We deliver cargo to sites without road access and need a battery-powered, eight-rotor heavy-lift cargo drone.
Two people take it out in a van, assemble it on open ground and fly short return trips.

1. Carry 80 kg, slung from one central point that takes a 12 mm shackle pin. The cargo is set down before the aircraft lands.
2. Hover for 6.6 minutes (0.11 h) with full cargo.
3. Full thrust of at least 1.6 times the loaded weight. If one motor stops, the aircraft must stay in control until it has landed.
4. No more than 80 kg ready to fly, without cargo.
5. With rotors turning, stay within a 4 m circle. For transport, fit a space 1.2 m by 1.2 m and 1.5 m high.
6. Change between flight and transport without tools. The motors must refuse to start unless everything that folds is secured.
7. Batteries must suit our chargers for 14-cell lithium packs, 51.8 V nominal. They are changed without tools, and none may weigh more than 12 kg.
8. Leave at least 300 mm between the hanging point and the ground, for hooking on.
9. Level landings at up to 0.7 m/s, without cargo, must leave no damage.
10. Work outdoors, in dust and light rain.
11. Ground crew must be able to stop all motors by a button on the aircraft and by radio. No single broken wire may stop them all in flight.
12. One damaged arm must be replaceable in the field with hand tools, without loosening the others.
13. We need 50 aircraft a year. The maker is a small metalworking shop with some plastics work. It can't lay up or cut carbon laminate, and its deburring tumbler takes only small pieces.

---

**What has to be lifted**

I start with mass. My budget is 61.4 kg ready to fly, but the piece-by-piece sum is nearer 70 kg: frame 18.5, eight arms with rotors at 4.13 each, batteries 18.4. I therefore size everything at 70 + 80 = 150 kg. Each rotor then hovers at 150 × 9.81 / 8 = 184 N. I set full thrust at 340 N a rotor, which is 8 × 340 / 1,472 = 1.85 times the weight.

**Eight discs inside four metres**

With eight rotors in one plane, just touching inside the 4 m circle, the motors stand 1,446 mm from the centre and the discs have a radius of only 554 mm. Folded up from a hinge 395 mm out, such arms stand about 1.7 m high, over the limit. Four arms with a rotor pair on each allow larger discs, but every hinge then carries 2 × 340 × 0.777 = 528 N m, and one broken arm costs two motors.

I choose eight arms at 45 degrees, with motors alternately on top and hanging. The two rotor planes lie 188 mm apart, so neighbouring discs may overlap. Motors at 1,050 mm and 1,260 mm propellers give 3.36 m over the tips, and each hinge sees 340 × 0.655 = 223 N m.

**Drive and energy**

An ideal disc of 630 mm radius needs 1.43 kW for 184 N. With blade drag and overlap I estimate 2.4 kW at the shaft, or 13.3 N m at 1,730 rpm. A gearbox would shrink the motor but add gears and seals to eight exposed arms. A wide direct-drive motor does it alone: 140 mm across, 64 rpm/V, rated 16 N m and 30 N m peak. Full thrust takes 23.6 N m.

At 9.55 / 64 = 0.149 N m/A, hover takes 89 A of phase current and full thrust 158 A. The bought controllers give 130 A steadily and 200 A briefly. With one motor out, the most loaded neighbour needs 18.8 N m and 126 A. That is only 3% under the controller's steady limit, on an estimated load, and the motor is 18% over its rating, so the flight must end. How long both last has to be worked out and shown in a heat run before release.

The upper of two 15 × 28 × 7 mm bearings is fixed and takes thrust both ways. The lower one floats under a wave spring. The blades are bought in balanced pairs of carbon-filled nylon, and fold on 8 mm shoulder screws in a milled clamp.

Hover draws 21.9 kW. Two packs of 51.8 V and 28 Ah hold 2.90 kWh, and 0.11 h uses 2.41 kWh, or 83%. Sagging under load they give 450 A, which takes 49.5 of their 56 Ah, or 88% of the charge. A single pack would weigh 18.4 kg; two weigh 9.2 kg each. They slide in from both sides on acetal runners, and sprung latches hold them.

**A hinge that thrust tries to open**

From hinge to tip light an arm is about 735 mm long, but the hinge stands only some 600 mm above ground. Folding down is out, so the arms fold up, and thrust tries to fold them in flight. The lock is thus the most critical joint.

A hook latch under the hinge would take the whole load at one point and leave play. I use a threaded collar instead. It screws onto the root half, and its coned lip draws the arm half home and centres it. With all the load at the bottom of the cone the collar carries 223 / 0.049 = 4.6 kN, and more as the load spreads upward. Five turns free it. A leaf pawl in the slotted rim keeps it from unwinding, and an inductive switch watches the rim's whole side. The flight controller arms only when all eight collars are home. At 108 degrees, past upright, a sprung bolt catches the folded arm.

The arm is a bought carbon tube, 50 by 42 mm. Where it leaves the joint it sees 340 × 0.552 = 188 N m, or 30 MPa.

**Bringing eight moments into one hub**

At the root the moment is 340 × 0.734 = 250 N m. I screw a square block on each arm to both hub plates, whose mid-planes lie 63 mm apart. Each plate then takes 4 kN in its own plane, about 1 kN for each of its four M6 screws. A tube with a thinner wall runs inward to a second clamp and carries shear.

Carbon laminate would suit the plates, but the shop can't work it, so they are 3 mm 7075 sheet, laser-cut. A hatch in the upper plate gives access to fuses and plugs. The avionics deck closes it with twelve screws and helps carry compression across the opening. Its share, and its margin against buckling, have to be worked out before release and then proved in a load test.

The cargo eye sits in a 12 mm hardpoint under the battery tray. At full thrust it carries 80 × 9.81 × 1.85 = 1.45 kN. Four posts take this past the tray to the lower plate, and four inner spacers bring in the upper one.

**Legs that let the batteries out**

Each leg is one bent loop of 25 × 3 mm 6061 tube, with its uprights set wide enough for a pack to slide out between them. I expect legs and hub plates together to give about 15 mm, so stopping from 0.7 m/s on such a spring peaks at 0.49 / 0.015 = 33 m/s². I take 4 g, or 690 N on each upright. At the socket's mouth that bends the tube by 690 × 0.259 = 179 N m, or 175 MPa. Leg and brace are bent soft, welded and then aged to T6. The brace sits where the moment is 0.4 of the socket's, because the weld stays softer.

**What the shop's processes ask**

At 50 aircraft a year flat parts are lasered, and joints, clamps and mounts are turned or milled with inside corners that suit a cutter. Tray and lower plate don't fit the tumbler, so a router breaks their edges. The upper plate doesn't fit either; its hatch, which the crew reaches through, must get the same, and isn't specified so yet. The canopy is vacuum-formed from 2 mm ASA with 3 degrees of draft. Bus case, saddles and hinge liners are printed in nylon. Only the lens, at 400 a year, gets an injection mould.

**Wiring and stopping**

Two copper bus plates in a closed nylon case feed eight 125 A fuses. Power leads run inside the arms, twisted where they pass the compasses, with slack in the tube for folding. Each arm has its own power and signal leads.

A controller drives only while it receives an enable current. Two separate loops supply it, each through one contact of the arming button and one radio relay. Button or radio opens both loops; one broken loop stops nothing.

**Assembly and repair**

Arms, motors and balanced propellers are built on the bench. The hub grows upward from the lower plate: posts, clamps, legs, bus, walls, upper plate. Then the arms slide in until a dowel stops them. Tray, deck, propellers and canopy follow, and the packs go in last. To change an arm, the crew pulls the packs, takes off canopy and deck, unplugs it, and removes eight root screws and two clamp bolts. The other arms stay tight.

**Check against the brief**

- Cargo 80 kg: to be tested, because of the deck's margin against buckling; the eye is rated for 340 kg and its 30 mm opening takes the pin.
- Hover 6.6 minutes: to be tested; by estimate it takes 88% of the charge.
- Thrust 1.6 times weight: 1.85 by estimate with full packs; to be tested late in the flight, when voltage has dropped.
- One motor out: to be tested; motor and controller heating limit how long the landing may take.
- Mass 80 kg: met, at 70 kg by the higher sum.
- Flight circle 4 m: met, 3.36 m.
- Transport space: met, about 0.98 m across and 1.34 m high with blades folded along the arms.
- No tools: met; pawls, collars, catches and blades are worked by hand. Locked before starting: met for the arms; missed for the folding blades, which have no lock or switch. The spin holds them out. Before release each blade needs a catch that keeps it spread, and the motors must stay off until all sixteen are seen home. How to sense them on a hub that turns has to be worked out, and they add mass and parts to balance.
- Batteries: met, 14 cells and 9.2 kg each.
- Room under the hanging point: met, 377 mm below the eye.
- Landing at 0.7 m/s: to be tested; I expect no set up to 0.8 m/s. A hard landing bends a leg, which is then changed.
- Dust and light rain: to be tested; the motors are open to the air, and their bearings, specified without seals, must get them first.
- Stopping: met by radio, and no single broken wire stops all motors. Missed by the button while the rotors turn: it sits under the hub, inside the blades' sweep, and can't be reached safely. Before release it must go on a boom, low under the rotors, that ends in the 0.32 m between the blade tips and the 4 m circle, folds into the transport space without tools, and is locked and sensed like the arms. Still to be checked are a safe reach so near the tips, and knocks that could press the button or tear it off in flight. The model still has the button under the hub, without the boom, and lacks the blade catches and their sensing.
- Arm change: met; eight root screws and two clamp bolts hold each arm, none shared with another.
- No laminate work: met; the carbon tubes come cut and drilled. 50 a year: not shown; the machine hours for 400 sets of arm parts have to be worked out against what the shop has.

The weak spot I watch most is vibration. Hover runs at 20 to 29 Hz, and I estimate the arms' first bending modes at 27 to 35 Hz. Loaded hover falls among them, so this stays open: a stiffer tube or joint must lift the modes clear of hover. Every propeller is balanced, and the first aircraft needs a vibration run through all rotor speeds, from empty hover up to full thrust with cargo, because these pass through the whole range of those modes.

design.py (build123d, millimetres) builds the pieces and their assembly, and ends with product, the parts list, where each made piece names the folder of its shop programs. Its other words: bodies: what moves as one, the first standing still; joins: how the copies of a body hold; joints: a tree, each at 0 in the pose drawn; stops: copies that meet at the end of a range; springs: their two ends; cables: drawn only; order: each copy with the way it comes from, and how far; show: about six seconds of the product at work; limbs: a latch, tab or flap that bends as part of its piece; carries: the load of its use; yearly: how many are made in a year; spec: the ratings, loads, sizes and flows of such a product; drives: what moves each axis; tools: tool points with their payload; balances: it walks, flies, swims or balances. Part 1 of 4:

FILE: design.py
"""Heavy-lift cargo octocopter: eight folding arms, four rotors above them and four below."""
import functools
import math

from build123d import *


# ---- Layout. Heights count from the plane of the arm axes, radii from the middle of the hub.
ARMS = 8
ARM_PITCH = 360 / ARMS
FIRST_ARM = 247.5
ARM_HEIGHT = 595
ROTOR_R = 1050
HINGE_R = 395
CLEAR = {3: 3.4, 4: 4.5, 5: 5.5, 6: 6.6, 8: 9}  # ISO 273, medium
PITCH = {3: 0.5, 4: 0.7, 5: 0.8, 6: 1, 8: 1.25, 12: 1.75}
LEAD_IN = 0.5
EDGE_BREAK = 0.3  # on the cut edges of lower plate and tray that a hand meets

# ---- Tubes
TUBE_D, TUBE_BORE, STUB_BORE = 50, 42, 46  # roll-wrapped carbon; the stub is only a rib of the hub
TUBE_SEAT, TUBE_SOCKET = 50.1, 50.2  # in a slit clamp; in a joint half
STUB_R0, STUB_R1 = 170, 362
TUBE_R0, TUBE_R1 = 420, 1098
CROSS_BOLT_R = 325
DOG_HOLE = {3: 3.1, 4: 4.1}  # for the tip of a locating screw
DOWEL_D, DOWEL_PRESS, DOWEL_HOLE, DOWEL_L = 5, 0.02, 5.2, 8  # ISO 2338

# ---- Hub
PLATE_T = 3
HUB_HALF = 30  # half the gap between the plates
HUB_FACE = HUB_HALF + PLATE_T
STAR_FLAT, STAR_SIDE, STAR_SIDE_ANGLE = 268, 106, 79
PLATE_INSET, PLATE_TIP = 10, 340
CLAMP_R, CLAMP_W, CLAMP_T, CLAMP_BOLT = 185, 76, 12, 31.5
# Each root half is screwed to both plates by a square block, so that the arm's moment enters them in their planes.
BLOCK_RS, BLOCK_CORNER, BLOCK_SCREW_RS, BLOCK_SCREW_Y, BLOCK_THREAD = (298, 334), 2, (305, 327), 24, 10.5
SPACER_R, TIE_R, SPACER_D = 232, 137, 10  # the inner spacers let both plates bear the cargo posts
PANEL_R, PANEL_W, PANEL_T, TAB_W, TAB_AT, TAB_PLAY = 249, 120, 2, 20, 28, 0.2
LIGHTENING_R, LIGHTENING_D = 188, 48
RISER_WINDOW = (62, 50, 5)
HATCH_FLAT, DECK_FLAT, DECK_TAIL, DECK_T, DECK_SCREW_R = 124, 153, 180, 2, 158  # the avionics deck shuts a hatch over fuses and plugs
DECK_Z = HUB_FACE + DECK_T
CLINCH_HOLE, STANDOFF_HOLE = {4: 5.4, 5: 6.4}, {3: 4.2, 4: 7.1}

# ---- Canopy. A tier's edges are (direction of the normal, distance at the foot, distance at the top), right half.
CANOPY_WALL, CANOPY_DRAFT, CANOPY_EDGE_R, TIER_BLEND = 2, 3, 6, 12
CANOPY_BOTTOM, CANOPY_TOP, CANOPY_TIP, CANOPY_TRIM = -38, 39, 350, 14
SHOULDER = (CANOPY_TOP, 58, [(-62, 226, 196), (-12, 232, 130), (45, 252, 215), (90, 254, 226)])
SHIELD = (SHOULDER[1], 69, [(-90, 206, 186), (-55, 176, 156), (-20, 120, 98), (0, 126, 104), (48, 205, 184), (90, 220, 201)])
SPINE = (SHIELD[1], 79, [(-90, 150, 112), (-13, 54, 34), (55, 178, 160), (90, 198, 180)])
RIB_W, RIB_H, RIB_FIRST, RIB_PITCH, RIB_SPAN = 13, 2.4, 12, 19, ((-5, 125), (-5, 135), (-5, 145), (-5, 155), (-5, 165))
BOSS_Y, BOSS_D, BOSS_TOP = 142, 166, 84
SEAT_R, SEAT_ARMS, SEAT_D, SEAT_Z = 280, (2, 4, 5, 7), 38, 42

# ---- Folding joint. x counts from the hinge. The arms are longer than the legs, so they fold upward
BARREL_D, BARREL_PLAY, BARREL_WEB, BARREL_HOLLOW = 59.5, 0.1, 16, 44
WAY_D, WAY_Z, WAY_BORE, WAY_FLANGE, WAY_PLAY = 26, -6, 22, (29, 1.5), 0.2  # the leads' lined way through the hinge
PIN_D, PIN_L, PIN_Z, PIN_PRESS = 8, 30, 20, 0.03  # ISO 8734
KNUCKLE_R, NOTCH, NOTCH_Z, TONGUE, FORK_GAP, FORK_Z, FORK_W, CHEEK_X = 10, 11, 7, 11.8, 12.2, 3, 30, -4.5
FOLD, STOP_FROM = 108, 9.5  # past upright, where a sprung bolt catches the arm on its stop
CATCH_R, CATCH_ANGLE, CATCH_D, CATCH_PLAY, CATCH_L, CATCH_THROW, CATCH_SPARE = 12.1, 215, 8, 0.06, 16, 8, 0.3  # about the hinge pin
STEM_D, STEM_L, STEM_THREAD, STEM_HEAD = 4, 25, 7, (7, 3)  # the bolt's button is a shoulder screw
CATCH_SLOT = 1.5  # a driver holds the bolt by it while the button is tightened
SPRING_D, SPRING_WIRE, SPRING_COILS, SPRING_FREE, SPRING_L = 6, 0.5, 9, 24, 11
CATCH_SPOT_Y, FINGER_ROOM = 23, (-15, 5)
THREAD_D, THREAD_LEAD, THREAD_GROOVE, THREAD_X0, THREAD_X1, THREAD_PLAY = 62, 4, 2.1, -30.5, -15.5, 0.2  # square thread
SEAL_CORD, GROOVE_D, GROOVE_W, GROOVE_AT, DETENT_R, DETENT_DEPTH = 2, 58.3, 2.7, 56, 3, 0.25  # O-ring 55 x 2
SOCKET_D, SOCKET_FLAT, CROSS_SLEEVE = 56, 26.5, (10, 44)
SOCKET_X, BLOCK_X = (r - HINGE_R for r in BLOCK_RS)
SWITCH_W, SWITCH_H, SWITCH_TAB, SWITCH_GAP = 12, 8, (8, 3), 0.5  # set with a feeler, the lock switch sees the collar's rim in its last quarter turn
HEAD_X, CONE_ANGLE, SLEEVE_D, NECK_D, NECK_X, SLEEVE_X, NECK_SLIT = 13.5, 30, 55, 54, 83, 103, 5
COLLAR_D, COLLAR_X, COLLAR_L, RELIEF_AT, RELIEF_W = 68, -36, 60, 21.5, 6.5
NUT_CHAMFER = 1.5  # long, at both ends of the collar's thread and to below its root, so that it runs out without a fin
FLUTES, FLUTE_D, FLUTE_DEPTH, FLUTE_L = 24, 10, 1, 48
RIM_BORE, RIM_L, RATCHET_L, RATCHET_SLOTS = 62.4, 4.5, 4, 13  # the rim is slotted on the pawl's side, and whole where the lock switch looks at it
PAWL_T, PAWL_BEND, PAWL_W, PAWL_TIP_W, PAWL_ROOT, PAWL_LEAN, PAWL_LIFT, PAWL_BITE, PAWL_TAB = 0.6, 3, 12, 4, 6, 10, 6, 1.5, 9
COLLAR_TRAVEL = NECK_X - COLLAR_X - COLLAR_L
RING_D, RING_L, LUG_W, LUG_Z, LUG_SCREW_Z, SLIT = 63, SLEEVE_X - NECK_X, 16, -38, -33, 2
RING_DOG_X, RING_FLAT = NECK_X + RING_L / 2, 31.1
STUB_SEAT_X, TUBE_SEAT_X, CROSS_X = STUB_R1 - HINGE_R, TUBE_R0 - HINGE_R, CROSS_BOLT_R - HINGE_R

# ---- Motor mount. x counts from the rotor's axis, z toward the motor.
MOUNT_X0, MOUNT_X1, MOUNT_D, MOUNT_FLAT = -68, 63, 57, 28.1
DECK, DECK_W, WING_W, WING_L, LEDGE, STEP_Z, STEP_X = 32, 62, 80, 52, 24, 30, -53
KEEL_W, KEEL_FOOT, KEEL_SLIT, KEEL_Z, KEEL_X0, KEEL_X1, KEEL_SCREW_Z = 16, 26, 4, -40, -48, 26, -33.5
BAYS, WINDOW = (-36, -11, 14), (16, 26)
MOUNT_DOG_X, LENS_DOG_X, SPOT_D = 38, 57, 9
PILOT_D, PILOT_Z, PILOT_FLOOR, WASHER_ROOM, SLIP = 36, 30.5, 30, 24, 0.1
MOTOR_SCREW = (17, 34)
AIR_NOTCH_W, AIR_NOTCH_Y, CHANNEL_Z = 20, 24, 28  # ways for the motor's air and for its leads
DECK_WINDOWS, DECK_WINDOW_W = ((-50, -21), (21, 45)), 28  # they lighten the mount under the motor
LEDGE_SLOTS, LEDGE_SLOT_YS, LEDGE_SLOT_Z = ((-50, -25), (25, 60)), (17, 28), 23

# ---- Motor
BEARING_ID, BEARING_OD, BEARING_W, BEARING_FLOAT = 15, 28, 7, 0.02  # 6902 on a shaft k5; the upper one is fixed in M7, the lower one floats
SNAP_D, SNAP_BORE, SNAP_T, SNAP_GROOVE = 28.8, 25.3, 1.2, 1.4  # snap ring SB 28
PRELOAD_DS, PRELOAD_T, PRELOAD_H, PRELOAD_BITE, PRELOAD_WAVES = (22.5, 27.4), 0.3, 2, 0.1, 3  # the wave spring on the floating ring
BASE_D, WEB_Z, CARRIER_ID, CARRIER_D, CARRIER_FLAT, SHOULDER_D = 104, 35.5, 84, 90, 44, 96
BASE_SPOKE_W, BASE_SPOKE_Z = 10, 42
INLET_W, INLET_Z, INLET_PITCH = 8, 37.5, 15
CORE_D, CORE_Z0, CORE_Z1, SLOTS, COIL_R0, COIL_R1, COIL_OVER = 128, 39, 61, 36, 51, 62, 2.5
UPPER_BEARING_Z, TOWER_Z, LIP_D = 55.5, 64, 25
INNER_RING_TOP = UPPER_BEARING_Z + BEARING_W
BELL_D, YOKE_ID, YOKE_Z0, YOKE_Z1, MAGNETS, AIR_GAP = 140, 135, 38.5, 68, 42, 0.6
BELL_Z0, VENT_Z, BELL_Z1, BELL_HUB_D, BELL_HUB_Z, BOSS_ON_RING = 65, 69, 72, 56, 75.5, 19
SPOKES, SPOKE_W, BELL_WINDOW, COVER_SCREW_R, COVER_D, COVER_T = 7, 12, (33, 59), 63.5, 144, 1
SHAFT_HEAD_D, SHAFT_HEAD_H, SHAFT_PRESS, SHAFT_SHORT, WASHER_T = 20, 3, 0.05, 0.6, 2

# ---- Propeller. Blade rows are (span, leading edge, trailing edge, thickness).
PIVOT_R, BAR_W, JAW_Z, ROOT_T, ROOT_D, NYLON_D, NYLON_T, CAP_T, CAP_BEVEL = 50, 32, 86, 13, 32, 30, 1.6, 5, 1.5
ROOT_PLAY, WAVE_D, WAVE_T = 0.4, 16, 0.5  # a wave washer DIN 137 M8, sunk in the cap, sets the blade's friction and takes up what the nylon strays and swells
BLADE_Z = JAW_Z + NYLON_T + ROOT_T / 2
STACK_Z = JAW_Z + ROOT_T + 2 * NYLON_T
CAP_Z = STACK_Z + ROOT_PLAY
PILLAR, PROP_SCREW = (14, 27), (9, 20)
PIVOT_D, PIVOT_SHOULDER, PIVOT_THREAD, PIVOT_HEAD = 8, 25, 8, (16, 4)
PIVOT_SEAT = JAW_Z + PIVOT_SHOULDER - CAP_Z - CAP_T  # the shoulder is drawn down on the floor of its seat
BLADE_PITCH, BLADE_TOE = 500, 2.5
BLADE = [(22, 14, -15, 11), (45, 19, -26, 10.5), (90, 28, -41, 10), (165, 36, -53, 9), (235, 37, -47, 7.5), (320, 36, -38, 6.5),
         (440, 31, -29, 4.5), (530, 25, -21, 3.5), (565, 20, -17, 3), (580, 9, -11, 2)]
ROTOR_POSE = (3.5, 0, 3, 0, -6.5, 0, -1.5, 2.5)
BLADE_SHUT, BLADE_OPEN = 2.5, 204  # against its twin; against the hub's pillar

# ---- Motor controller
ESC_X0, ESC_X1, ESC_W, ESC_PLATE_T, ESC_TOP, ESC_ROOF = -228, -73, 56, 3, 55, 50
ESC_Z = STEP_Z + ESC_PLATE_T
ESC_RAMP_X, ESC_RAMP, ESC_BEVEL, ESC_NOSE = -102, 30, 4, 10
ESC_ROOM, ESC_SCREW_XS, ESC_SCREW_Y, EAR = (-218, -106, 50), (-212, -112), 23, (-61, 25.5)
DUCT_W, DUCT_H, PHASE_PITCH, PHASE_Z, PHASE_PLUG_X, PHASE_NOSE = 28, 2, 9, 31.5, (-124, -108), (26, 11, 10)
FIN_SLOTS, FIN_SLOT_W, FIN_DEPTH, FIN_PITCH, FIN_X = 7, 3, 2.5, 6, (-204, -120)
FLANK_FLUTES, FLANK_FLUTE_D, FLANK_DEPTH, FLANK_PITCH, FLANK_H = 17, 6, 1.2, 7, 12
ESC_BOARD_Z, ESC_SCREW_SEAT = 35, 6.5
LEAD_X, LEAD_HOLE, LINER_BORE, LINER_Z, SADDLE = -188, 25, 22, 17, (56, 32)
HARNESS_PLUG, HARNESS_NOSE, HARNESS_FLOAT = 27, (28, 14, 10), 0.5

# ---- Tip light. z counts outward from the mount's end.
LENS_D, LENS_FLANGE, LENS_H, LENS_SPIGOT, LENS_BORE, LENS_WALL, LENS_RIBS = 56, 2, 15, 10.7, 46, 2.5, 12
LIGHT_BOARD_D, BOARD_KEY, BOARD_T, GASKET_T, LENS_BOSS_R, LENS_HOLE = 49.5, 28, 1.6, 4, 24, 2.2  # the gasket is squeezed to 2.7

# ---- Legs
LEG_D, LEG_WALL, LEG_BEND, LEG_LEAN = 25, 3, 75, 20
SKID_X, SKID_Y, SKID_Z = 387, 404, LEG_D / 2 - ARM_HEIGHT
HIP_Y, HIP_Z, LEG_END_X = 221, -54, 50
BRACE_D, BRACE_WALL, BRACE_Z, BRACE_BOW, BRACE_ANGLE, BRACE_BEND = 22, 2, -299, 30, 30, 66
HIP_X, HIP_L, HIP_W, HIP_FLANGE, HIP_BOSS, HIP_ROUND, HIP_SCREW = 88, 80, 52, 8, 33, 10, (28, 20.5)
HIP_BORE, HIP_FLOAT = 25.3, 1.5  # the sockets go onto the welded leg first, and slots in the hub take up its errors

# ---- Tray, cargo point and packs
TRAY_T, TRAY_BEND, TRAY_Z, TRAY_X, TRAY_TOP_X, TRAY_Y, TRAY_FLANGE_Y = 2, 2, -153, 283, 213, 128, 151
TRAY_SCREWS = [(sx * x, sy * 141) for sx in (1, -1) for sy in (1, -1) for x in (60, 175)]
WALL_HOLES, WALL_HOLE_D = [(229, -137)] + [(x, z) for x in (30, 89, 148) for z in (-80, -104)], 10
WALL_SLOT = (193, -85, 32, 13, 45)
WINDOW_X, WINDOW_L, FLOOR_WINDOWS = 140, 180, [(0, 70), (76, 48), (-76, 48)]
FLOOR_Z = TRAY_Z + TRAY_T
CARGO_SCREW, CARGO_POST_D, HARDPOINT, EYE_ROOM = (24, 48), 16, (76, 124, 12), 24
PACK_X0, PACK_L, PACK_W, PACK_H, PACK_TRAVEL = 32, 224, 240, 105, 260  # a cased pack of 1450 Wh takes 5.6 litres
PACK_NOSE, PACK_NOSE_Z, PACK_PIN_D, PACK_FLOAT, FUNNEL = (16, 40, 20), -65, 8, 2, 3
RUNNER_X, RUNNER_Y, RUNNER_W, RUNNER_H, RUNNER_PLAY, SOLE_T, LIP_T, LIP_X = 280, 104, 20, 15, 0.3, 6, 3, 150
RUNNER_RAMP, FLARE_X, RUNNER_SCREW_Y, RUNNER_SCREW_XS, RUNNER_SEAT = 30, 230, 110, (-240, -120, 0, 120, 240), (8.5, 3)
LATCH_T, LATCH_BEND, LATCH_W, LATCH_X, LATCH_ROOT, LATCH_HOLES = 0.6, 4, 28, 282, 18, ((9, 7.5), (9, -7.5))
LATCH_NOTCH, LATCH_GAP, LATCH_PRESS, FINGER_NOTCH = 5, 1.5, 7, (32, 24)

# ---- Power bus and avionics
BUS_FLAT, BUS_T, POST_H, POST_R, BUS_PASS = 66, 3, 14, 60, 22
MINUS_Z = -HUB_HALF + POST_H
PLUS_Z = MINUS_Z + BUS_T + POST_H
SIGNAL_HUB_Z, SIGNAL_HUB_D, SIGNAL_HUB_H = PLUS_Z + BUS_T + POST_H, 102, 10
RISER_AT, RISER_AF, RISER_STUD, PACK_SOCKET_SCREW = (18, 12), 12, 10, 31
BUS_SOCKET_R, ARM_SOCKET, FEED_SOCKET, TERMINAL_R, TERMINAL_DEPTH, PLUG_L, SMALL_PLUG_L = 54, (48, 28), (48, 12), 59, 6, 20, 7
POLE_Y, POLE_D, POLE_L, POLE_NOSE = 7.5, 13, 26, (9, 14)  # one plug to a pole, so that each passes the root clamp
FUSE_PITCH, FUSE_W, FUSE_T = 30, 12, 0.8  # ISO 8820-5 SF30
CASE_WALL, CASE_PLAY, CASE_FLOOR_Z, LID_Z, POST_D = 1.6, 0.3, -25, 12, 10  # a tub and a lid shut in all that is live
CAP_RS, CAP_W, CAP_RIM, RISER_SLEEVE = (53, 96), 15, 1.5, (18, 14.5, 21.5)  # a rubber cap over each fuse
FLIGHT_Y, FLIGHT_W, FLIGHT_H, DAMPER_H, PORT_H, UPLINK_AT = 15, 64, 18, 5, 14, (7.5, -42)
PORT_Z, PORT_PAIR, FLIGHT_INLET_X = DECK_Z + PORT_H, 5, 22
RADIO_X, RADIO, RADIO_JACK_X, RADIO_STOP_X, JACK_L, GROMMET_OFF = 80, (50, 70, 19), 16, -10, 8, 28
ANTENNA_D, ANTENNA_H, ANTENNA_YS, STAND_H = 56, 20, (150, -182), 23  # the compasses lie between the arms and far from the bus
AERIAL_AT, AERIAL_D, AERIAL_L, SMA_D, SMA_PITCH, SMA_L, SMA_NUT = (30, 232), 10, 100, 6.35, 0.706, 10, 2  # SMA bulkhead, 1/4-36
SUPPLY_Y, SUPPLY_BOARD, SUPPLY_SCREW, SUPPLY_Z, SUPPLY_OUTLETS = -110, (110, 76), (50, 33), HUB_FACE + 8, (-30, 0, 30)
FEED_X, FEED_HOLE, INLET_Y, UNDERSIDE_Y, RANGER_SCREW = 165, 14, -22, 200, 15
BUTTON_D, BUTTON_PITCH, BUTTON_BUSH, BUTTON_L, BUTTON_LUG, BUTTON_NUT = 12, 0.75, 12, 19, 2.5, 2.5  # M12 x 0.75


# ---- Helpers
def polar(r, angle):
    return r * math.cos(math.radians(angle)), r * math.sin(math.radians(angle))


def turned_xy(x, y, angle):
    c, s = polar(1, angle)
    return x * c - y * s, x * s + y * c


def four(x, y):
    return [(x, y), (-x, y), (-x, -y), (x, -y)]


def corners(edges):
    """The corners of a polygon whose edges are (direction of the normal, distance)."""
    points = []
    for (a, p), (b, q) in zip(edges, edges[1:] + edges[:1]):
        (ax, ay), (bx, by) = polar(1, a), polar(1, b)
        points.append(((p * by - q * ay) / (ax * by - ay * bx), (q * ax - p * bx) / (ax * by - ay * bx)))
    return points


def holes(plane, points, d, depth):
    """Holes that start on a plane and run against its normal."""
    with Locations(plane), Locations(*points):
        Cylinder(d / 2, depth, align=(Align.CENTER, Align.CENTER, Align.MAX), mode=Mode.SUBTRACT)


def tapped(plane, points, size, depth):
    """Blind threads, drilled four pitches deeper."""
    holes(plane, points, size, depth)
    holes(plane, points, size - PITCH[size], depth + 4 * PITCH[size])


def block(x0, x1, y0, y1, z0, z1, mode=Mode.ADD):
    with Locations(((x0 + x1) / 2, (y0 + y1) / 2, (z0 + z1) / 2)):
        Box(abs(x1 - x0), abs(y1 - y0), abs(z1 - z0), mode=mode)


def post(d, z0, z1, points=((0, 0),), mode=Mode.ADD):
    with Locations(*[(x, y, (z0 + z1) / 2) for x, y in points]):
        Cylinder(d / 2, abs(z1 - z0), mode=mode)


def contour(*steps):
    """A turned contour of (diameter, place) corners; a third number chamfers that corner."""
    points = []
    for k, (d, z, *size) in enumerate(steps):
        if not size:
            points.append((d, z))
            continue
        for other in (steps[k - 1], steps[k + 1]):
            way = Vector((other[0] - d) / 2, other[1] - z).normalized() * size[0]
            points.append((round(d + 2 * way.X, 3), round(z + way.Y, 3)))
    return points


def spin(outside, inside=(), axis=Axis.Z, mode=Mode.ADD):
    """Revolves an outer and an inner contour, both given from the low end to the high one."""
    loop = [*outside, *(reversed(inside) if inside else [(0, outside[-1][1]), (0, outside[0][1])])]
    points = [(z, 0, d / 2) if axis == Axis.X else (d / 2, 0, z) for d, z in dict.fromkeys(loop)]
    revolve(Face(Wire.make_polygon(points)), axis, mode=mode)


def level(z, up=1):
    """A level plane that looks up or down and keeps x; looking down, its y is the piece's -y."""
    return Plane((0, 0, z), (1, 0, 0), (0, 0, up))


def flank(y, side=1):
    """An upright plane at y that looks toward +y or -y; its points are (x, -z) or (x, z) in turn."""
    return Plane((0, y, 0), (1, 0, 0), (0, side, 0))


def side_holes(y, side, points, d, depth):
    """Holes at (x, z) that enter at y from the +y or -y side."""
    holes(flank(y, side), [(x, -side * z) for x, z in points], d, depth)


def bore_out(d, z0, z1, axis=Axis.Z):
    """A through bore with a lead-in at both ends."""
    spin([(d + 2 * LEAD_IN, z0), (d, z0 + LEAD_IN), (d, z1 - LEAD_IN), (d + 2 * LEAD_IN, z1)], axis=axis, mode=Mode.SUBTRACT)


def leaf_side(underside, thickness, radius):
    """A leaf spring in x and z, from the corners of its underside; every bend turns upward."""
    with BuildSketch() as side:
        with BuildLine():
            FilletPolyline(*underside, radius=radius + thickness)
            offset(amount=thickness, side=Side.LEFT)
        make_face()
    return side.sketch


def arm_angle(k):
    return FIRST_ARM + k * ARM_PITCH


def star(inset, tip):
    """The hub's outline: an octagon with a tapering lobe over each arm."""
    edges = []
    for a in map(arm_angle, range(ARMS)):
        edges += [(a - ARM_PITCH / 2, STAR_FLAT - inset), (a - STAR_SIDE_ANGLE, STAR_SIDE - inset), (a, tip), (a + STAR_SIDE_ANGLE, STAR_SIDE - inset)]
    return corners(edges)


GAPS = [k * ARM_PITCH for k in range(ARMS)]
CLAMP_BOLTS = [turned_xy(CLAMP_R, s * CLAMP_BOLT, arm_angle(k)) for k in range(ARMS) for s in (1, -1)]
BLOCK_SCREWS = [(r, s * BLOCK_SCREW_Y) for r in BLOCK_SCREW_RS for s in (1, -1)]
ROOT_SCREWS = [turned_xy(x, y, arm_angle(k)) for k in range(ARMS) for x, y in BLOCK_SCREWS]
ARM_DOWEL_R = BLOCK_SCREW_RS[1]
CLAMP_DOWELS, ARM_DOWELS, DECK_NUTS = ([polar(r, arm_angle(k)) for k in range(ARMS)] for r in (CLAMP_R, ARM_DOWEL_R, DECK_SCREW_R))
RIM_SPACERS, TIES = [polar(SPACER_R, a) for a in GAPS], [polar(TIE_R, a) for a in GAPS[1::2]]
SPACERS = RIM_SPACERS + TIES
BUS_POSTS = [polar(POST_R, a) for a in GAPS[1::2]]
ARM_TERMINALS, FUSE_ENDS = ([polar(r, arm_angle(k)) for k in range(ARMS)] for r in (TERMINAL_R, TERMINAL_R + FUSE_PITCH))
FEED_TERMINALS = [(TERMINAL_R, 0), (-TERMINAL_R, 0)]
HIPS = four(HIP_X, HIP_Y)
HIP_SCREWS = [(x + dx, y + dy) for x, y in HIPS for dx, dy in four(*HIP_SCREW)]
PACK_SOCKET_SCREWS = four(RISER_AT[0], PACK_SOCKET_SCREW)
CANOPY_SCREWS = [polar(SEAT_R, arm_angle(k)) for k in SEAT_ARMS]
SUPPLY_SCREWS = [(x, y + SUPPLY_Y) for x, y in four(*SUPPLY_SCREW)]
RANGER_SCREWS = [(s * RANGER_SCREW, -UNDERSIDE_Y) for s in (1, -1)]
AERIALS = four(*AERIAL_AT)[::2]
RADIO_WAYS = [(RADIO_X + x, y * (RADIO[1] / 2 + GROMMET_OFF)) for x, y in ((RADIO_JACK_X, 1), (RADIO_JACK_X, -1), (RADIO_STOP_X, 1))]
FEED_WAYS = [(FEED_X, 0), (-FEED_X, 0)]
RUNNER_SCREWS = [(x, s * RUNNER_SCREW_Y) for s in (1, -1) for x in RUNNER_SCREW_XS]
LATCH_SCREWS = [(s * (LATCH_X - x), y) for s in (1, -1) for x, y in LATCH_HOLES]
COVER_SCREWS = [polar(COVER_SCREW_R, 7 + k * 360 / SPOKES) for k in range(SPOKES)]
ESC_SCREWS = [(x, s * ESC_SCREW_Y) for x in ESC_SCREW_XS for s in (1, -1)]
EAR_SCREWS = [(EAR[0], s * EAR[1]) for s in (1, -1)]
PIVOTS = [(0, PIVOT_R), (0, -PIVOT_R)]
RING_SCREWS = [(RING_DOG_X + s * RING_L / 4, LUG_SCREW_Z) for s in (1, -1)]
KEEL_SCREWS = [(x, KEEL_SCREW_Z) for x in BAYS]


# ---- Hub
def hub_plate():
    """What both hub plates share."""
    with BuildSketch() as plan:
        Polygon(*star(PLATE_INSET, PLATE_TIP), align=None)
        fillet(plan.vertices(), 8)
        with Locations(*CLAMP_BOLTS, *SPACERS):
            Circle(CLEAR[5] / 2, mode=Mode.SUBTRACT)
        with Locations(*ROOT_SCREWS):
            Circle(CLEAR[6] / 2, mode=Mode.SUBTRACT)
        with PolarLocations(PANEL_R, ARMS), Locations((0, TAB_AT), (0, -TAB_AT)):
            Rectangle(PANEL_T + TAB_PLAY, TAB_W + TAB_PLAY, mode=Mode.SUBTRACT)
    return plan.sketch


def make_lower_plate():
    """An arm slides in along an open slot, until its dowel meets the slot's end."""
    with BuildPart() as plate:
        extrude(hub_plate(), PLATE_T)
        top = level(PLATE_T)
        holes(top, BUS_POSTS + PACK_SOCKET_SCREWS, CLEAR[5], PLATE_T)
        holes(top, CLAMP_DOWELS, DOWEL_HOLE, PLATE_T)
        holes(top, AERIALS, CLEAR[6], PLATE_T)
        holes(top, four(*CARGO_SCREW), CLEAR[8], PLATE_T)
        holes(top, TRAY_SCREWS, CLINCH_HOLE[5], PLATE_T)
        holes(top, [polar(LIGHTENING_R, a) for a in GAPS[::4]], LIGHTENING_D, PLATE_T)
        holes(top, RANGER_SCREWS, CLEAR[3], PLATE_T)
        holes(top, [(0, -UNDERSIDE_Y)], FEED_HOLE, PLATE_T)
        holes(top, [(0, UNDERSIDE_Y)], BUTTON_D + 0.3, PLATE_T)
        with BuildSketch():
            RectangleRounded(*RISER_WINDOW)
            with PolarLocations(PLATE_TIP, ARMS, FIRST_ARM):
                SlotCenterToCenter(2 * (PLATE_TIP - ARM_DOWEL_R), DOWEL_HOLE)
            with Locations(*HIP_SCREWS):
                SlotCenterToCenter(2 * HIP_FLOAT, CLEAR[5], rotation=90)
        extrude(amount=PLATE_T, mode=Mode.SUBTRACT)
    return plate.part


def make_upper_plate():
    with BuildPart() as plate:
        extrude(hub_plate(), PLATE_T)
        top = level(PLATE_T)
        holes(top, CANOPY_SCREWS, STANDOFF_HOLE[4], PLATE_T)
        holes(top, DECK_NUTS, CLINCH_HOLE[5], PLATE_T)
        holes(top, FEED_WAYS, FEED_HOLE, PLATE_T)
        holes(top, [polar(LIGHTENING_R, a) for a in GAPS[1::2]], LIGHTENING_D, PLATE_T)
        with BuildSketch() as hatch:
            Polygon(*corners([(a, HATCH_FLAT) for a in GAPS]), align=None)
            fillet(hatch.vertices(), 30)
        extrude(amount=PLATE_T, mode=Mode.SUBTRACT)
    return plate.part


def make_avionics_deck():
    """Screwed down all round, it carries the upper plate's forces across the hatch; its tail bears the rear antenna."""
    with BuildPart() as deck:
        with BuildSketch() as plan:
            Polygon(*corners([(a, DECK_TAIL if a == 90 else DECK_FLAT) for a in GAPS]), align=None)
            fillet(plan.vertices(), 8)
            with Locations((0, UPLINK_AT[1])):
                SlotCenterToCenter(2 * UPLINK_AT[0], FEED_HOLE, mode=Mode.SUBTRACT)
        extrude(amount=DECK_T)
        top = level(DECK_T)
        holes(top, DECK_NUTS + TIES, CLEAR[5], DECK_T)
        holes(top, SUPPLY_SCREWS, STANDOFF_HOLE[3], DECK_T)
        holes(top, RADIO_WAYS, FEED_HOLE, DECK_T)
    return deck.part


def make_side_panel():
    with BuildPart() as panel:
        with BuildSketch():
            Rectangle(PANEL_W, 2 * HUB_HALF - TAB_PLAY)
            with Locations((TAB_AT, 0), (-TAB_AT, 0)):
                Rectangle(TAB_W, 2 * HUB_FACE - TAB_PLAY)
            with GridLocations(28, 0, 4, 1):
                SlotOverall(42, 20, rotation=90, mode=Mode.SUBTRACT)
        extrude(amount=PANEL_T)
    return panel.part


def rod_contour(d, length):
    return contour((d - 2 * LEAD_IN, 0), (d, LEAD_IN), (d, length - LEAD_IN), (d - 2 * LEAD_IN, length))


SPACER_THREAD, CARGO_THREAD, CARGO_POST_L = 12, 20, -HUB_FACE - FLOOR_Z


def make_hub_spacer():
    with BuildPart() as spacer:
        spin(rod_contour(SPACER_D, 2 * HUB_HALF))
        for end in (level(2 * HUB_HALF), level(0, -1)):
            tapped(end, [(0, 0)], 5, SPACER_THREAD)
    return spacer.part


def make_cargo_post():
    with BuildPart() as rod:
        spin(rod_contour(CARGO_POST_D, CARGO_POST_L))
        for end in (level(CARGO_POST_L), level(0, -1)):
            tapped(end, [(0, 0)], 8, CARGO_THREAD)
    return rod.part


def make_root_clamp():
    """The tube runs along z and the plates lie on the faces across y; one side is slit."""
    bolts = [(CLAMP_BOLT, 0), (-CLAMP_BOLT, 0)]
    with BuildPart() as clamp:
        with BuildSketch():
            RectangleRounded(CLAMP_W, 2 * HUB_HALF, 1)
            Rectangle(CLAMP_W, SLIT, align=(Align.MIN, Align.CENTER), mode=Mode.SUBTRACT)
        extrude(amount=CLAMP_T / 2, both=True)
        bore_out(TUBE_SEAT, -CLAMP_T / 2, CLAMP_T / 2)
        side_holes(-HUB_HALF, -1, [(0, 0)], DOWEL_D - DOWEL_PRESS, HUB_HALF)
        side_holes(HUB_HALF, 1, bolts, CLEAR[5], HUB_HALF + SLIT / 2)
        side_holes(-HUB_HALF, -1, bolts, 5, HUB_HALF)
    return clamp.part


def tube(bore, length):
    spin(rod_contour(TUBE_D, length), [(bore, 0), (bore, length)], Axis.X)


def make_stub():
    """Carries the root half's shear and the legs' moment inward, to the root clamp."""
    with BuildPart() as stub:
        tube(STUB_BORE, STUB_R1 - STUB_R0)
        side_holes(TUBE_D / 2, 1, [(CROSS_BOLT_R - STUB_R0, 0)], CLEAR[5], TUBE_D)
    return stub.part


TUBE_L, TUBE_ROTOR_X = TUBE_R1 - TUBE_R0, ROTOR_R - TUBE_R0


def make_arm_tube():
    with BuildPart() as arm:
        tube(TUBE_BORE, TUBE_L)
        side_holes(TUBE_D / 2, 1, [(RING_DOG_X - TUBE_SEAT_X, 0)], DOG_HOLE[4], TUBE_D)
        side_holes(TUBE_D / 2, 1, [(TUBE_ROTOR_X + MOUNT_DOG_X, 0)], DOG_HOLE[3], TUBE_D / 2)
        holes(level(TUBE_D / 2), [(TUBE_ROTOR_X + LEAD_X, 0)], LEAD_HOLE, TUBE_D / 2)
    return arm.part


# ---- Canopy
def tier(z0, z1, edges):
    """A step of the roof, with flat flanks and blended corners."""
    with BuildPart(mode=Mode.PRIVATE) as step:
        block(-CANOPY_TIP, CANOPY_TIP, -CANOPY_TIP, CANOPY_TIP, z0 - 1, z1)
        for angle, foot, top in edges:
            for a in {angle % 360, (180 - angle) % 360}:
                split(bisect_by=Plane((*polar(foot, a), z0), z_dir=(*polar(z1 - z0, a), foot - top)), keep=Keep.BOTTOM)
        fillet([e for e in step.edges() if z0 < e.center().Z < z1 - 0.5], 2 * TIER_BLEND)
        fillet(step.faces().sort_by(Axis.Z)[-1].edges(), TIER_BLEND)
    return step.part


def mound(x, y, d, z0, z1, slope=28):
    with BuildPart(mode=Mode.PRIVATE) as cone:
        with Locations((x, y, z0)):
            Cone(d / 2, d / 2 - (z1 - z0) / math.tan(math.radians(slope)), z1 - z0, align=(Align.CENTER, Align.CENTER, Align.MIN))
        fillet(cone.edges().sort_by(Axis.Z)[-1], 6)
    return cone.part


@functools.cache
def roof():
    """All that rises from the canopy's flat top: tiers, ribs, antenna boss and screw seats."""
    z0, z1, edges = SHOULDER
    angle, foot, top = edges[1]
    up_slope = Vector(*polar(top - foot, angle), z1 - z0).normalized()
    along = Vector(*polar(1, angle + 90), 0)
    with BuildPart(mode=Mode.PRIVATE) as ribs:
        with BuildSketch(Plane((*polar(foot, angle), z0), along, along.cross(up_slope)).offset(-0.5)):
            for k, (start, end) in enumerate(RIB_SPAN):
                with Locations(((start + end) / 2, RIB_FIRST + k * RIB_PITCH)):
                    SlotOverall(end - start, RIB_W + 2)
        extrude(amount=RIB_H + 0.5, taper=62)
        mirror(about=Plane.YZ)
    seats = [mound(x, y, SEAT_D + 4, CANOPY_TOP - 1, SEAT_Z + CANOPY_WALL) for x, y in CANOPY_SCREWS]
    return [tier(*SHOULDER), tier(*SHIELD), tier(*SPINE), *ribs.solids(), mound(0, BOSS_Y, BOSS_D, SHIELD[0] - 1, BOSS_TOP, 32), *seats]


def canopy_body(wall, bottom):
    """The canopy as a solid, a wall under its skin and with its lobes untrimmed."""
    lean = math.tan(math.radians(CANOPY_DRAFT))
    low, high = ([(x, y, z) for x, y in star(wall + z * lean, CANOPY_TIP + CANOPY_TRIM - wall - z * lean)] for z in (bottom, CANOPY_TOP - wall))
    sides = [[low[i - 1], low[i], high[i], high[i - 1]] for i in range(len(low))]
    with BuildPart(mode=Mode.PRIVATE) as body:
        add(Solid(Shell([Face(Wire.make_polygon(loop)) for loop in (low[::-1], high, *sides)])))
        upright = lambda tips: [e for e in body.edges() if abs(e.tangent_at().Z) > 0.9 and (math.hypot(e.center().X, e.center().Y) > PLATE_TIP) == tips]
        fillet(upright(True), CANOPY_EDGE_R + 4 - wall)
        fillet(upright(False), CANOPY_EDGE_R + wall)
        fillet(body.faces().sort_by(Axis.Z)[-1].edges(), CANOPY_EDGE_R - wall)
        add([Pos(0, 0, -wall) * feature for feature in roof()])
    return body.part


def make_canopy():
    outside, inside = canopy_body(0, CANOPY_BOTTOM), canopy_body(CANOPY_WALL, CANOPY_BOTTOM - 1)
    with BuildPart() as canopy:
        add(outside)
        add(inside, mode=Mode.SUBTRACT)
        with PolarLocations(CANOPY_TIP + CANOPY_TRIM, ARMS, FIRST_ARM):
            Box(2 * CANOPY_TRIM, STAR_SIDE, 4 * CANOPY_TOP, mode=Mode.SUBTRACT)
        holes(level(SEAT_Z + CANOPY_WALL), CANOPY_SCREWS, 5, 2 * CANOPY_WALL)
    return canopy.part


# ---- Folding joint
def cone_x(d):
    """Where the cone on which the collar seats has a diameter."""
    return HEAD_X + (BARREL_D - d) / 2 / math.tan(math.radians(CONE_ANGLE))


ROOT_OUT = contour((SOCKET_D, SOCKET_X), (SOCKET_D, THREAD_X0), (THREAD_D, THREAD_X0), (THREAD_D, THREAD_X1, 2 * LEAD_IN), (BARREL_D, THREAD_X1), (BARREL_D, KNUCKLE_R))
ROOT_IN = contour((TUBE_SOCKET + 1, SOCKET_X), (TUBE_SOCKET, SOCKET_X + LEAD_IN), (TUBE_SOCKET, STUB_SEAT_X), (BARREL_HOLLOW, STUB_SEAT_X), (BARREL_HOLLOW, -BARREL_WEB),
                  (0, -BARREL_WEB), (0, KNUCKLE_R))
ARM_OUT = contour((BARREL_D, -KNUCKLE_R), (BARREL_D, HEAD_X), (SLEEVE_D, cone_x(SLEEVE_D)), (SLEEVE_D, NECK_X, 0.3), (NECK_D, NECK_X), (NECK_D, SLEEVE_X - 0.3), (NECK_D - 0.6, SLEEVE_X))
ARM_IN = contour((0, -KNUCKLE_R), (0, BARREL_WEB), (BARREL_HOLLOW, BARREL_WEB), (BARREL_HOLLOW, TUBE_SEAT_X), (TUBE_SOCKET, TUBE_SEAT_X),
                 (TUBE_SOCKET, SLEEVE_X - LEAD_IN), (TUBE_SOCKET + 1, SLEEVE_X))
COLLAR_OUT = contour((COLLAR_D - 1, 0), (COLLAR_D, LEAD_IN), (COLLAR_D, COLLAR_L - 3), (COLLAR_D - 4, COLLAR_L))
NUT_BORE, NUT_D, GUIDE_BORE, LIP_BORE = BARREL_D + THREAD_PLAY, THREAD_D + THREAD_PLAY, BARREL_D + BARREL_PLAY, SLEEVE_D + THREAD_PLAY
COLLAR_IN = contour((RIM_BORE + 0.4, 0), (RIM_BORE, 0.2), (RIM_BORE, RIM_L), (NUT_BORE, RIM_L + NUT_CHAMFER), (NUT_BORE, RELIEF_AT + 2), (GUIDE_BORE, RELIEF_AT + 3),
                    (GUIDE_BORE, cone_x(GUIDE_BORE) - COLLAR_X), (LIP_BORE, cone_x(LIP_BORE) - COLLAR_X), (LIP_BORE, COLLAR_L))
COLLAR_GROOVES = [(RIM_BORE, RELIEF_AT, RELIEF_AT + RELIEF_W), (GROOVE_D, GROOVE_AT - GROOVE_W / 2, GROOVE_AT + GROOVE_W / 2)]
RELIEF_CHAMFER = [(NUT_BORE, RELIEF_AT - NUT_CHAMFER), (RIM_BORE, RELIEF_AT)]
MALE_START = THREAD_X0 - THREAD_LEAD
FEMALE_START = MALE_START - COLLAR_X + THREAD_GROOVE - 0.03  # the flanks bear as the lip meets the arm's cone
FLUTE_R = (COLLAR_D + FLUTE_D) / 2 - FLUTE_DEPTH
CHEEK_Z = PIN_Z - KNUCKLE_R + 2
DETENT_X = COLLAR_X + GROOVE_AT + COLLAR_TRAVEL
CATCH_AT, SCALLOP_AT = ((x, z + PIN_Z) for x, z in (polar(CATCH_R, CATCH_ANGLE), polar(CATCH_R, CATCH_ANGLE - FOLD)))
STEM_Y = TONGUE / 2 - STEM_L
FINGER_Y, SPRING_Y, CATCH_FLOOR_Y = STEM_Y + CATCH_SPARE, STEM_Y + SPRING_L, TONGUE / 2 - CATCH_THROW - 1.5
PAWL_REACH, PAWL_SLOPE = COLLAR_X - CROSS_X, math.tan(math.radians(PAWL_LEAN))
PAWL_KNEE = (PAWL_REACH + PAWL_BITE, (PAWL_REACH + PAWL_BITE - PAWL_ROOT) * PAWL_SLOPE)
PAWL = [(-PAWL_W / 2, 0), (PAWL_ROOT, 0), PAWL_KNEE, tuple(a + b for a, b in zip(PAWL_KNEE, polar(PAWL_TAB, 45)))]
PAWL_EDGE = [(-PAWL_W / 2, PAWL_W / 2), (PAWL_ROOT + 2, PAWL_W / 2), (PAWL_REACH - 2, PAWL_TIP_W / 2), (PAWL[-1][0], PAWL_TIP_W / 2)]
# A ratchet slot has a square flank, which stops the collar unwinding, and a ramp of 45 degrees, on which the pawl's edge rests.
RATCHET_FLANK, RATCHET_RAMP = PAWL_TIP_W / 2 + 0.1, SOCKET_FLAT + (PAWL_REACH - PAWL_ROOT) * PAWL_SLOPE - PAWL_TIP_W / 2
RATCHET_ANGLES = [(k - RATCHET_SLOTS // 2) * 360 / FLUTES for k in range(RATCHET_SLOTS)]  # one to a flute, counted from the pawl


def knuckle_waste(way, spans):
    """What is cut from the end of a joint half, to leave round knuckles between the given y."""
    with BuildPart(mode=Mode.PRIVATE) as waste:
        block(0, way * KNUCKLE_R, -BARREL_D, BARREL_D, -BARREL_D, BARREL_D)
        for y0, y1 in spans:
            side_holes(y1, 1, [(0, PIN_Z)], 2 * KNUCKLE_R - 0.02, y1 - y0)
    return waste.part


def stop_face(way):
    """Cuts the flat on which the two halves meet when the arm is folded."""
    rise, run = polar(1, FOLD / 2)
    with Locations(Plane((0, 0, PIN_Z), (way * run, 0, rise), (-way * rise, 0, run))):
        block(STOP_FROM, BARREL_D, -BARREL_D, BARREL_D, 0, BARREL_D, Mode.SUBTRACT)


def thread_grooves(d0, d1, start, end):
    """The turns of a right-handed square groove about z, between two diameters."""
    section = Face(Wire.make_polygon([(d / 2, 0, s * THREAD_GROOVE / 2) for d, s in ((d0, -1), (d1, -1), (d1, 1), (d0, 1))]))
    turn = Solid.sweep(section, Wire([Edge.make_helix(THREAD_LEAD, THREAD_LEAD, d0 / 2)]), is_frenet=True)
    return [Pos(0, 0, start + k * THREAD_LEAD) * turn for k in range(math.ceil((end - start) / THREAD_LEAD))]


def cable_way():
    """Through a half's web, and low, so that the leads bend wide of the pin."""
    with Locations((0, 0, WAY_Z)):
        Cylinder(WAY_D / 2, 2 * BARREL_WEB + 2, rotation=(0, 90, 0), mode=Mode.SUBTRACT)


def fork_gap():
    """In y and z."""
    with BuildSketch() as gap, Locations((0, FORK_Z + BARREL_D / 2)):
        RectangleRounded(FORK_GAP, BARREL_D, 3.5)
    return gap.sketch


def pawl_bed():
    """A channel under the cross bolt's head, whose walls keep the pawl straight; in x and z."""
    with BuildSketch() as bed, Locations((CROSS_X + PAWL_ROOT / 2, 0)):
        RectangleRounded(30, PAWL_W + 0.2, 4.5)
    return bed.sketch


def switch_bed():
    """A channel for the lock switch and its lead, opposite the pawl; in x and z."""
    with BuildSketch() as bed, Locations((THREAD_X0 - 1, 0)):
        RectangleRounded(-SOCKET_X, SWITCH_W + 0.2, 4.5, align=(Align.MAX, Align.CENTER))
    return bed.sketch


def root_block():
    """In y and z."""
    with BuildSketch() as section:
        RectangleRounded(2 * HUB_HALF, 2 * HUB_HALF, BLOCK_CORNER)
        Circle(SOCKET_D / 2 - 1, mode=Mode.SUBTRACT)
    return section.sketch


def finger_room():
    """A flat round the catch's button, in x and z."""
    with BuildSketch() as room, Locations(FINGER_ROOM):
        RectangleRounded(FORK_W, FORK_W, 4.5, align=Align.MIN)
    return room.sketch

def make_root_half():
    waste = knuckle_waste(1, [(FORK_GAP / 2, FORK_W / 2), (-FORK_W / 2, -FORK_GAP / 2)])
    section, gap, bed, channel, room = root_block(), fork_gap(), pawl_bed(), switch_bed(), finger_room()
    with BuildPart() as half:
        extrude(Plane.YZ.offset(SOCKET_X) * section, BLOCK_X - SOCKET_X, dir=(1, 0, 0))
        chamfer(half.faces().sort_by(Axis.X)[0].outer_wire().edges(), LEAD_IN)
        spin(ROOT_OUT, ROOT_IN, Axis.X)
        for turn in thread_grooves(BARREL_D + 0.04, THREAD_D + 1, MALE_START, THREAD_X1 + THREAD_GROOVE):
            add(Rot(0, 90, 0) * turn, mode=Mode.SUBTRACT)
        add(waste, mode=Mode.SUBTRACT)
        stop_face(-1)
        cable_way()
        extrude(Plane.YZ * gap, NOTCH, dir=(-1, 0, 0), mode=Mode.SUBTRACT)
        with BuildSketch(Plane.YZ):
            with Locations(*[(s * (FORK_W + BARREL_D) / 2, CHEEK_Z + BARREL_D / 2) for s in (1, -1)]):
                RectangleRounded(BARREL_D, BARREL_D, 3.5)
        extrude(amount=CHEEK_X, mode=Mode.SUBTRACT)
        side_holes(FORK_W / 2, 1, [(0, PIN_Z)], PIN_D - PIN_PRESS, FORK_W)
        side_holes(BARREL_D / 2, 1, [CATCH_AT], SPOT_D, BARREL_D / 2 - CATCH_SPOT_Y)
        side_holes(CATCH_SPOT_Y, 1, [CATCH_AT], CATCH_D, CATCH_SPOT_Y - CATCH_FLOOR_Y)
        extrude(flank(FINGER_Y, -1) * room, BARREL_D, dir=(0, -1, 0), mode=Mode.SUBTRACT)
        side_holes(FINGER_Y, -1, [CATCH_AT], SPRING_D + 0.3, SPRING_Y - FINGER_Y)
        side_holes(FINGER_Y, -1, [CATCH_AT], STEM_D + 0.2, -FINGER_Y)
        extrude(flank(SOCKET_FLAT) * bed, SOCKET_D, dir=(0, 1, 0), mode=Mode.SUBTRACT)
        extrude(flank(-SOCKET_FLAT, -1) * channel, SOCKET_D, dir=(0, -1, 0), mode=Mode.SUBTRACT)
        side_holes(SOCKET_D / 2, 1, [(CROSS_X, 0)], CLEAR[5], SOCKET_D)
        for up in (1, -1):
            tapped(level(up * HUB_HALF, up), [(r - HINGE_R, y) for r, y in BLOCK_SCREWS], 6, BLOCK_THREAD)
        holes(level(-HUB_HALF, -1), [(ARM_DOWEL_R - HINGE_R, 0)], DOWEL_D - DOWEL_PRESS, HUB_HALF)
    return half.part


def make_lock_switch():
    """In the frame of the joint. The cross bolt holds it by its tab, and its face looks at the collar's rim."""
    reach, tab_t = SWITCH_TAB
    with BuildPart() as switch:
        block(CROSS_X - reach, BLOCK_X, -SOCKET_FLAT, -SOCKET_FLAT - tab_t, -SWITCH_W / 2, SWITCH_W / 2)
        block(BLOCK_X, COLLAR_X - SWITCH_GAP, -SOCKET_FLAT, -SOCKET_FLAT - SWITCH_H, -SWITCH_W / 2, SWITCH_W / 2)
        side_holes(-SOCKET_FLAT, 1, [(CROSS_X, 0)], CLEAR[5], tab_t)
    return switch.part


def cheek_notches():
    """Room for the fork on both sides of the tongue, in y and z."""
    with BuildSketch() as notches, Locations(*[(s * (TONGUE + BARREL_D) / 2, NOTCH_Z + BARREL_D / 2) for s in (1, -1)]):
        RectangleRounded(BARREL_D, BARREL_D, 3.5)
    return notches.sketch


def make_arm_half():
    waste, notches = knuckle_waste(-1, [(-TONGUE / 2, TONGUE / 2)]), cheek_notches()
    with BuildPart() as half:
        spin(ARM_OUT, ARM_IN, Axis.X)
        with Locations((DETENT_X, 0, 0)):  # the collar's O-ring drops in here when the collar is parked
            Torus(SLEEVE_D / 2 - DETENT_DEPTH + DETENT_R, DETENT_R, rotation=(0, 90, 0), mode=Mode.SUBTRACT)
        add(waste, mode=Mode.SUBTRACT)
        stop_face(1)
        cable_way()
        extrude(Plane.YZ * notches, NOTCH, dir=(1, 0, 0), mode=Mode.SUBTRACT)
        side_holes(TONGUE / 2, 1, [(0, PIN_Z)], PIN_D + 0.05, TONGUE)
        side_holes(TONGUE / 2, 1, [SCALLOP_AT], CATCH_D + 0.2, CATCH_THROW)
        side_holes(NECK_D / 2, 1, [(RING_DOG_X, 0)], DOG_HOLE[4], NECK_D / 2)
        with BuildSketch():  # the slit that lets the neck close on the tube
            with Locations((SLEEVE_X, 0)):
                SlotOverall(2 * (RING_L - 1), NECK_SLIT)
        extrude(amount=-SLEEVE_D, mode=Mode.SUBTRACT)
    return half.part


def make_collar():
    """A union nut: it screws onto the root half, and its coned lip centres the arm half and draws it home."""
    low, high = NUT_BORE / 2, COLLAR_D / 2 + 1
    with BuildPart() as collar:
        spin(COLLAR_OUT, COLLAR_IN)
        for d, z0, z1 in COLLAR_GROOVES:
            post(d, z0, z1, mode=Mode.SUBTRACT)
        spin(RELIEF_CHAMFER, mode=Mode.SUBTRACT)
        for turn in thread_grooves(NUT_BORE - 1, NUT_D - 0.04, FEMALE_START - THREAD_LEAD, RELIEF_AT + THREAD_GROOVE / 2):
            add(turn, mode=Mode.SUBTRACT)
        post(FLUTE_D, 0, FLUTE_L, [polar(FLUTE_R, k * 360 / FLUTES) for k in range(FLUTES)], Mode.SUBTRACT)
        with BuildSketch(), Locations(*[Rot(0, 0, angle) for angle in RATCHET_ANGLES]):
            Polygon((RATCHET_FLANK, low), (RATCHET_FLANK, high), (RATCHET_RAMP - high, high), (RATCHET_RAMP - low, low), align=None)
        extrude(amount=RATCHET_L, mode=Mode.SUBTRACT)
    return collar.part


def make_collar_pawl():
    """Clicks over the collar's ratchet as it is tightened; a thumb lifts it by its tab to undo the collar."""
    side = leaf_side(PAWL, PAWL_T, PAWL_BEND)
    with BuildPart() as pawl:
        extrude(Plane.XZ * side, PAWL_W / 2, both=True)
        with BuildSketch():
            Polygon(*[(x, -y) for x, y in PAWL_EDGE], *PAWL_EDGE[::-1], align=None)
            Circle(CLEAR[5] / 2, mode=Mode.SUBTRACT)
        extrude(amount=2 * PAWL_TAB, mode=Mode.INTERSECT)
    return pawl.part


CATCH_OUT = contour((CATCH_D - CATCH_PLAY - 0.6, 0), (CATCH_D - CATCH_PLAY, 0.3), (CATCH_D - CATCH_PLAY, CATCH_L - 0.3), (CATCH_D - CATCH_PLAY - 0.6, CATCH_L))
CATCH_THREAD = STEM_THREAD + 2


def make_hinge_catch():
    """Rides on the tongue's cheek, and shoots into its scallop when the arm is folded."""
    with BuildPart() as catch:
        spin(CATCH_OUT)
        tapped(level(0, -1), [(0, 0)], 3, CATCH_THREAD)
        block(-CATCH_D, CATCH_D, -CATCH_SLOT / 2, CATCH_SLOT / 2, CATCH_L - CATCH_SLOT, CATCH_L, Mode.SUBTRACT)
    return catch.part


def make_catch_spring():
    with BuildPart() as spring:
        spin(*[[(d, 0), (d, SPRING_L)] for d in (SPRING_D, SPRING_D - 2 * SPRING_WIRE)])
    return spring.part


def make_hinge_liner():
    """Keeps the leads off the metal of a joint half; both mouths are rounded."""
    (flange_d, flange_t), d, length = WAY_FLANGE, WAY_D - WAY_PLAY, BARREL_WEB - WAY_PLAY
    with BuildPart() as liner:
        spin([(flange_d, -flange_t), (flange_d, 0), (d, 0), (d, length - 0.3), (d - 0.6, length)], [(WAY_BORE, -flange_t), (WAY_BORE, length)])
        fillet(liner.edges().filter_by(GeomType.CIRCLE).group_by(SortBy.RADIUS)[0], 1.2)
    return liner.part


def make_clamp_ring():
    """In the frame of the joint."""
    with BuildPart() as ring:
        with BuildSketch(Plane.YZ.offset(NECK_X)) as section:
            Circle(RING_D / 2)
            with Locations((0, LUG_Z / 2)):
                RectangleRounded(LUG_W, -LUG_Z, 2)
            fillet([v for v in section.vertices() if abs(math.hypot(v.X, v.Y) - RING_D / 2) < 0.01 and v.Y < -1], 4.5)
            Circle(NECK_D / 2 + 0.05, mode=Mode.SUBTRACT)
            with Locations((0, LUG_Z)):
                Rectangle(SLIT, -LUG_Z, mode=Mode.SUBTRACT)
        extrude(amount=RING_L)
        side_holes(RING_D / 2, 1, RING_SCREWS, 8, RING_D / 2 - LUG_W / 2)
        side_holes(LUG_W / 2, 1, RING_SCREWS, CLEAR[4], LUG_W / 2)
        side_holes(0, 1, RING_SCREWS, 4, RING_D / 2)
        side_holes(RING_D / 2, 1, [(RING_DOG_X, 0)], SPOT_D, RING_D / 2 - RING_FLAT)
        side_holes(RING_D / 2, 1, [(RING_DOG_X, 0)], 4, RING_D / 2)
    return ring.part


# ---- Motor mount and controller
def mount_section():
    """The extruded section, in y and z."""
    with BuildSketch() as section:
        Circle(MOUNT_D / 2)
        with Locations((0, (DECK + LEDGE) / 2)):
            RectangleRounded(WING_W, DECK - LEDGE, 1)
        with Locations((0, KEEL_Z / 2)):
            RectangleRounded(KEEL_W, -KEEL_Z, 1)
        with Locations((0, -MOUNT_D / 4)):  # the land that the keel stands on
            RectangleRounded(KEEL_FOOT, MOUNT_D / 2, 1)
        fillet([v for v in section.vertices() if abs(math.hypot(v.X, v.Y) - MOUNT_D / 2) < 0.01 and abs(v.Y) > 1], 1)
        fillet([v for v in section.vertices() if math.dist((abs(v.X), v.Y), (KEEL_W / 2, -MOUNT_D / 2)) < 0.01], 1)
        Circle(TUBE_SEAT / 2, mode=Mode.SUBTRACT)
    return section.sketch


def keel_ends():
    """What is milled off the keel at both ends, in x and z."""
    with BuildSketch() as ends:
        for x, way in ((KEEL_X0, -1), (KEEL_X1, 1)):
            with Locations((x + way * MOUNT_D / 2, -MOUNT_D)):
                RectangleRounded(MOUNT_D, MOUNT_D, 5.5)
    return ends.sketch


def mount_windows():
    with BuildSketch() as windows:
        with Locations(*[(x, 0) for x in BAYS]):
            RectangleRounded(*WINDOW, 5)
    return windows.sketch


def ledge_ends():
    """What is milled off the ledge: on both sides of the motor's wings, and between their screws, under the motor's vents."""
    with BuildSketch() as ends:
        with Locations(*four((WING_L + MOUNT_D) / 2, (DECK_W + MOUNT_D) / 2)):
            RectangleRounded(MOUNT_D, MOUNT_D, 6)
        with Locations(*[(0, s * (AIR_NOTCH_Y + MOUNT_D / 2)) for s in (1, -1)]):
            RectangleRounded(AIR_NOTCH_W, MOUNT_D, 6)
    return ends.sketch


def lead_channel():
    with BuildSketch() as channel, Locations((STEP_X - MOUNT_D / 2, 0)):
        RectangleRounded(MOUNT_D, DUCT_W, 5.5)
    return channel.sketch


def deck_windows():
    with BuildSketch() as windows:
        for x0, x1 in DECK_WINDOWS:
            with Locations(((x0 + x1) / 2, 0)):
                RectangleRounded(x1 - x0, DECK_WINDOW_W, 5.5)
    return windows.sketch


def ledge_slots():
    y0, y1 = LEDGE_SLOT_YS
    with BuildSketch() as slots:
        for x0, x1 in LEDGE_SLOTS:
            with Locations(*[((x0 + x1) / 2, s * (y0 + y1) / 2) for s in (1, -1)]):
                SlotOverall(x1 - x0, y1 - y0)
    return slots.sketch


def make_motor_mount():
    section, ends, windows, ledges, channel = mount_section(), keel_ends(), mount_windows(), ledge_ends(), lead_channel()
    openings, slots = deck_windows(), ledge_slots()
    with BuildPart() as mount:
        extrude(Plane.YZ.offset(MOUNT_X0) * section, MOUNT_X1 - MOUNT_X0, dir=(1, 0, 0))
        for cut in (ends, windows):
            extrude(Plane.XZ * cut, DECK_W, both=True, mode=Mode.SUBTRACT)
        for cut, depth in ((ledges, DECK - LEDGE), (slots, DECK - LEDGE_SLOT_Z), (openings, DECK / 2)):
            extrude(level(DECK) * cut, depth, dir=(0, 0, -1), mode=Mode.SUBTRACT)
        block(MOUNT_X0, MOUNT_X1, -KEEL_SLIT / 2, KEEL_SLIT / 2, KEEL_Z, 0, Mode.SUBTRACT)
        block(MOUNT_X0, STEP_X, -DECK_W, DECK_W, STEP_Z, DECK, Mode.SUBTRACT)
        extrude(level(STEP_Z) * channel, STEP_Z - CHANNEL_Z, dir=(0, 0, -1), mode=Mode.SUBTRACT)
        spin([(TUBE_SEAT + 2 * LEAD_IN, MOUNT_X0), (TUBE_SEAT, MOUNT_X0 + LEAD_IN)], axis=Axis.X, mode=Mode.SUBTRACT)
        holes(level(DECK), [(0, 0)], PILOT_D, DECK - PILOT_FLOOR)
        holes(level(DECK), [(0, 0)], WASHER_ROOM, DECK / 2)
        holes(level(DECK), four(*MOTOR_SCREW), CLEAR[4], DECK - LEDGE)
        holes(level(DECK), EAR_SCREWS, 4, DECK - LEDGE)
        side_holes(KEEL_W, 1, KEEL_SCREWS, CLEAR[4], KEEL_W)
        side_holes(0, 1, KEEL_SCREWS, 4, KEEL_W)
        for side, xs in ((1, (MOUNT_DOG_X, LENS_DOG_X)), (-1, (LENS_DOG_X,))):
            side_holes(side * MOUNT_D / 2, side, [(x, 0) for x in xs], SPOT_D, MOUNT_D / 2 - MOUNT_FLAT)
            side_holes(side * MOUNT_D / 2, side, [(x, 0) for x in xs], 3, MOUNT_D / 2)
    return mount.part
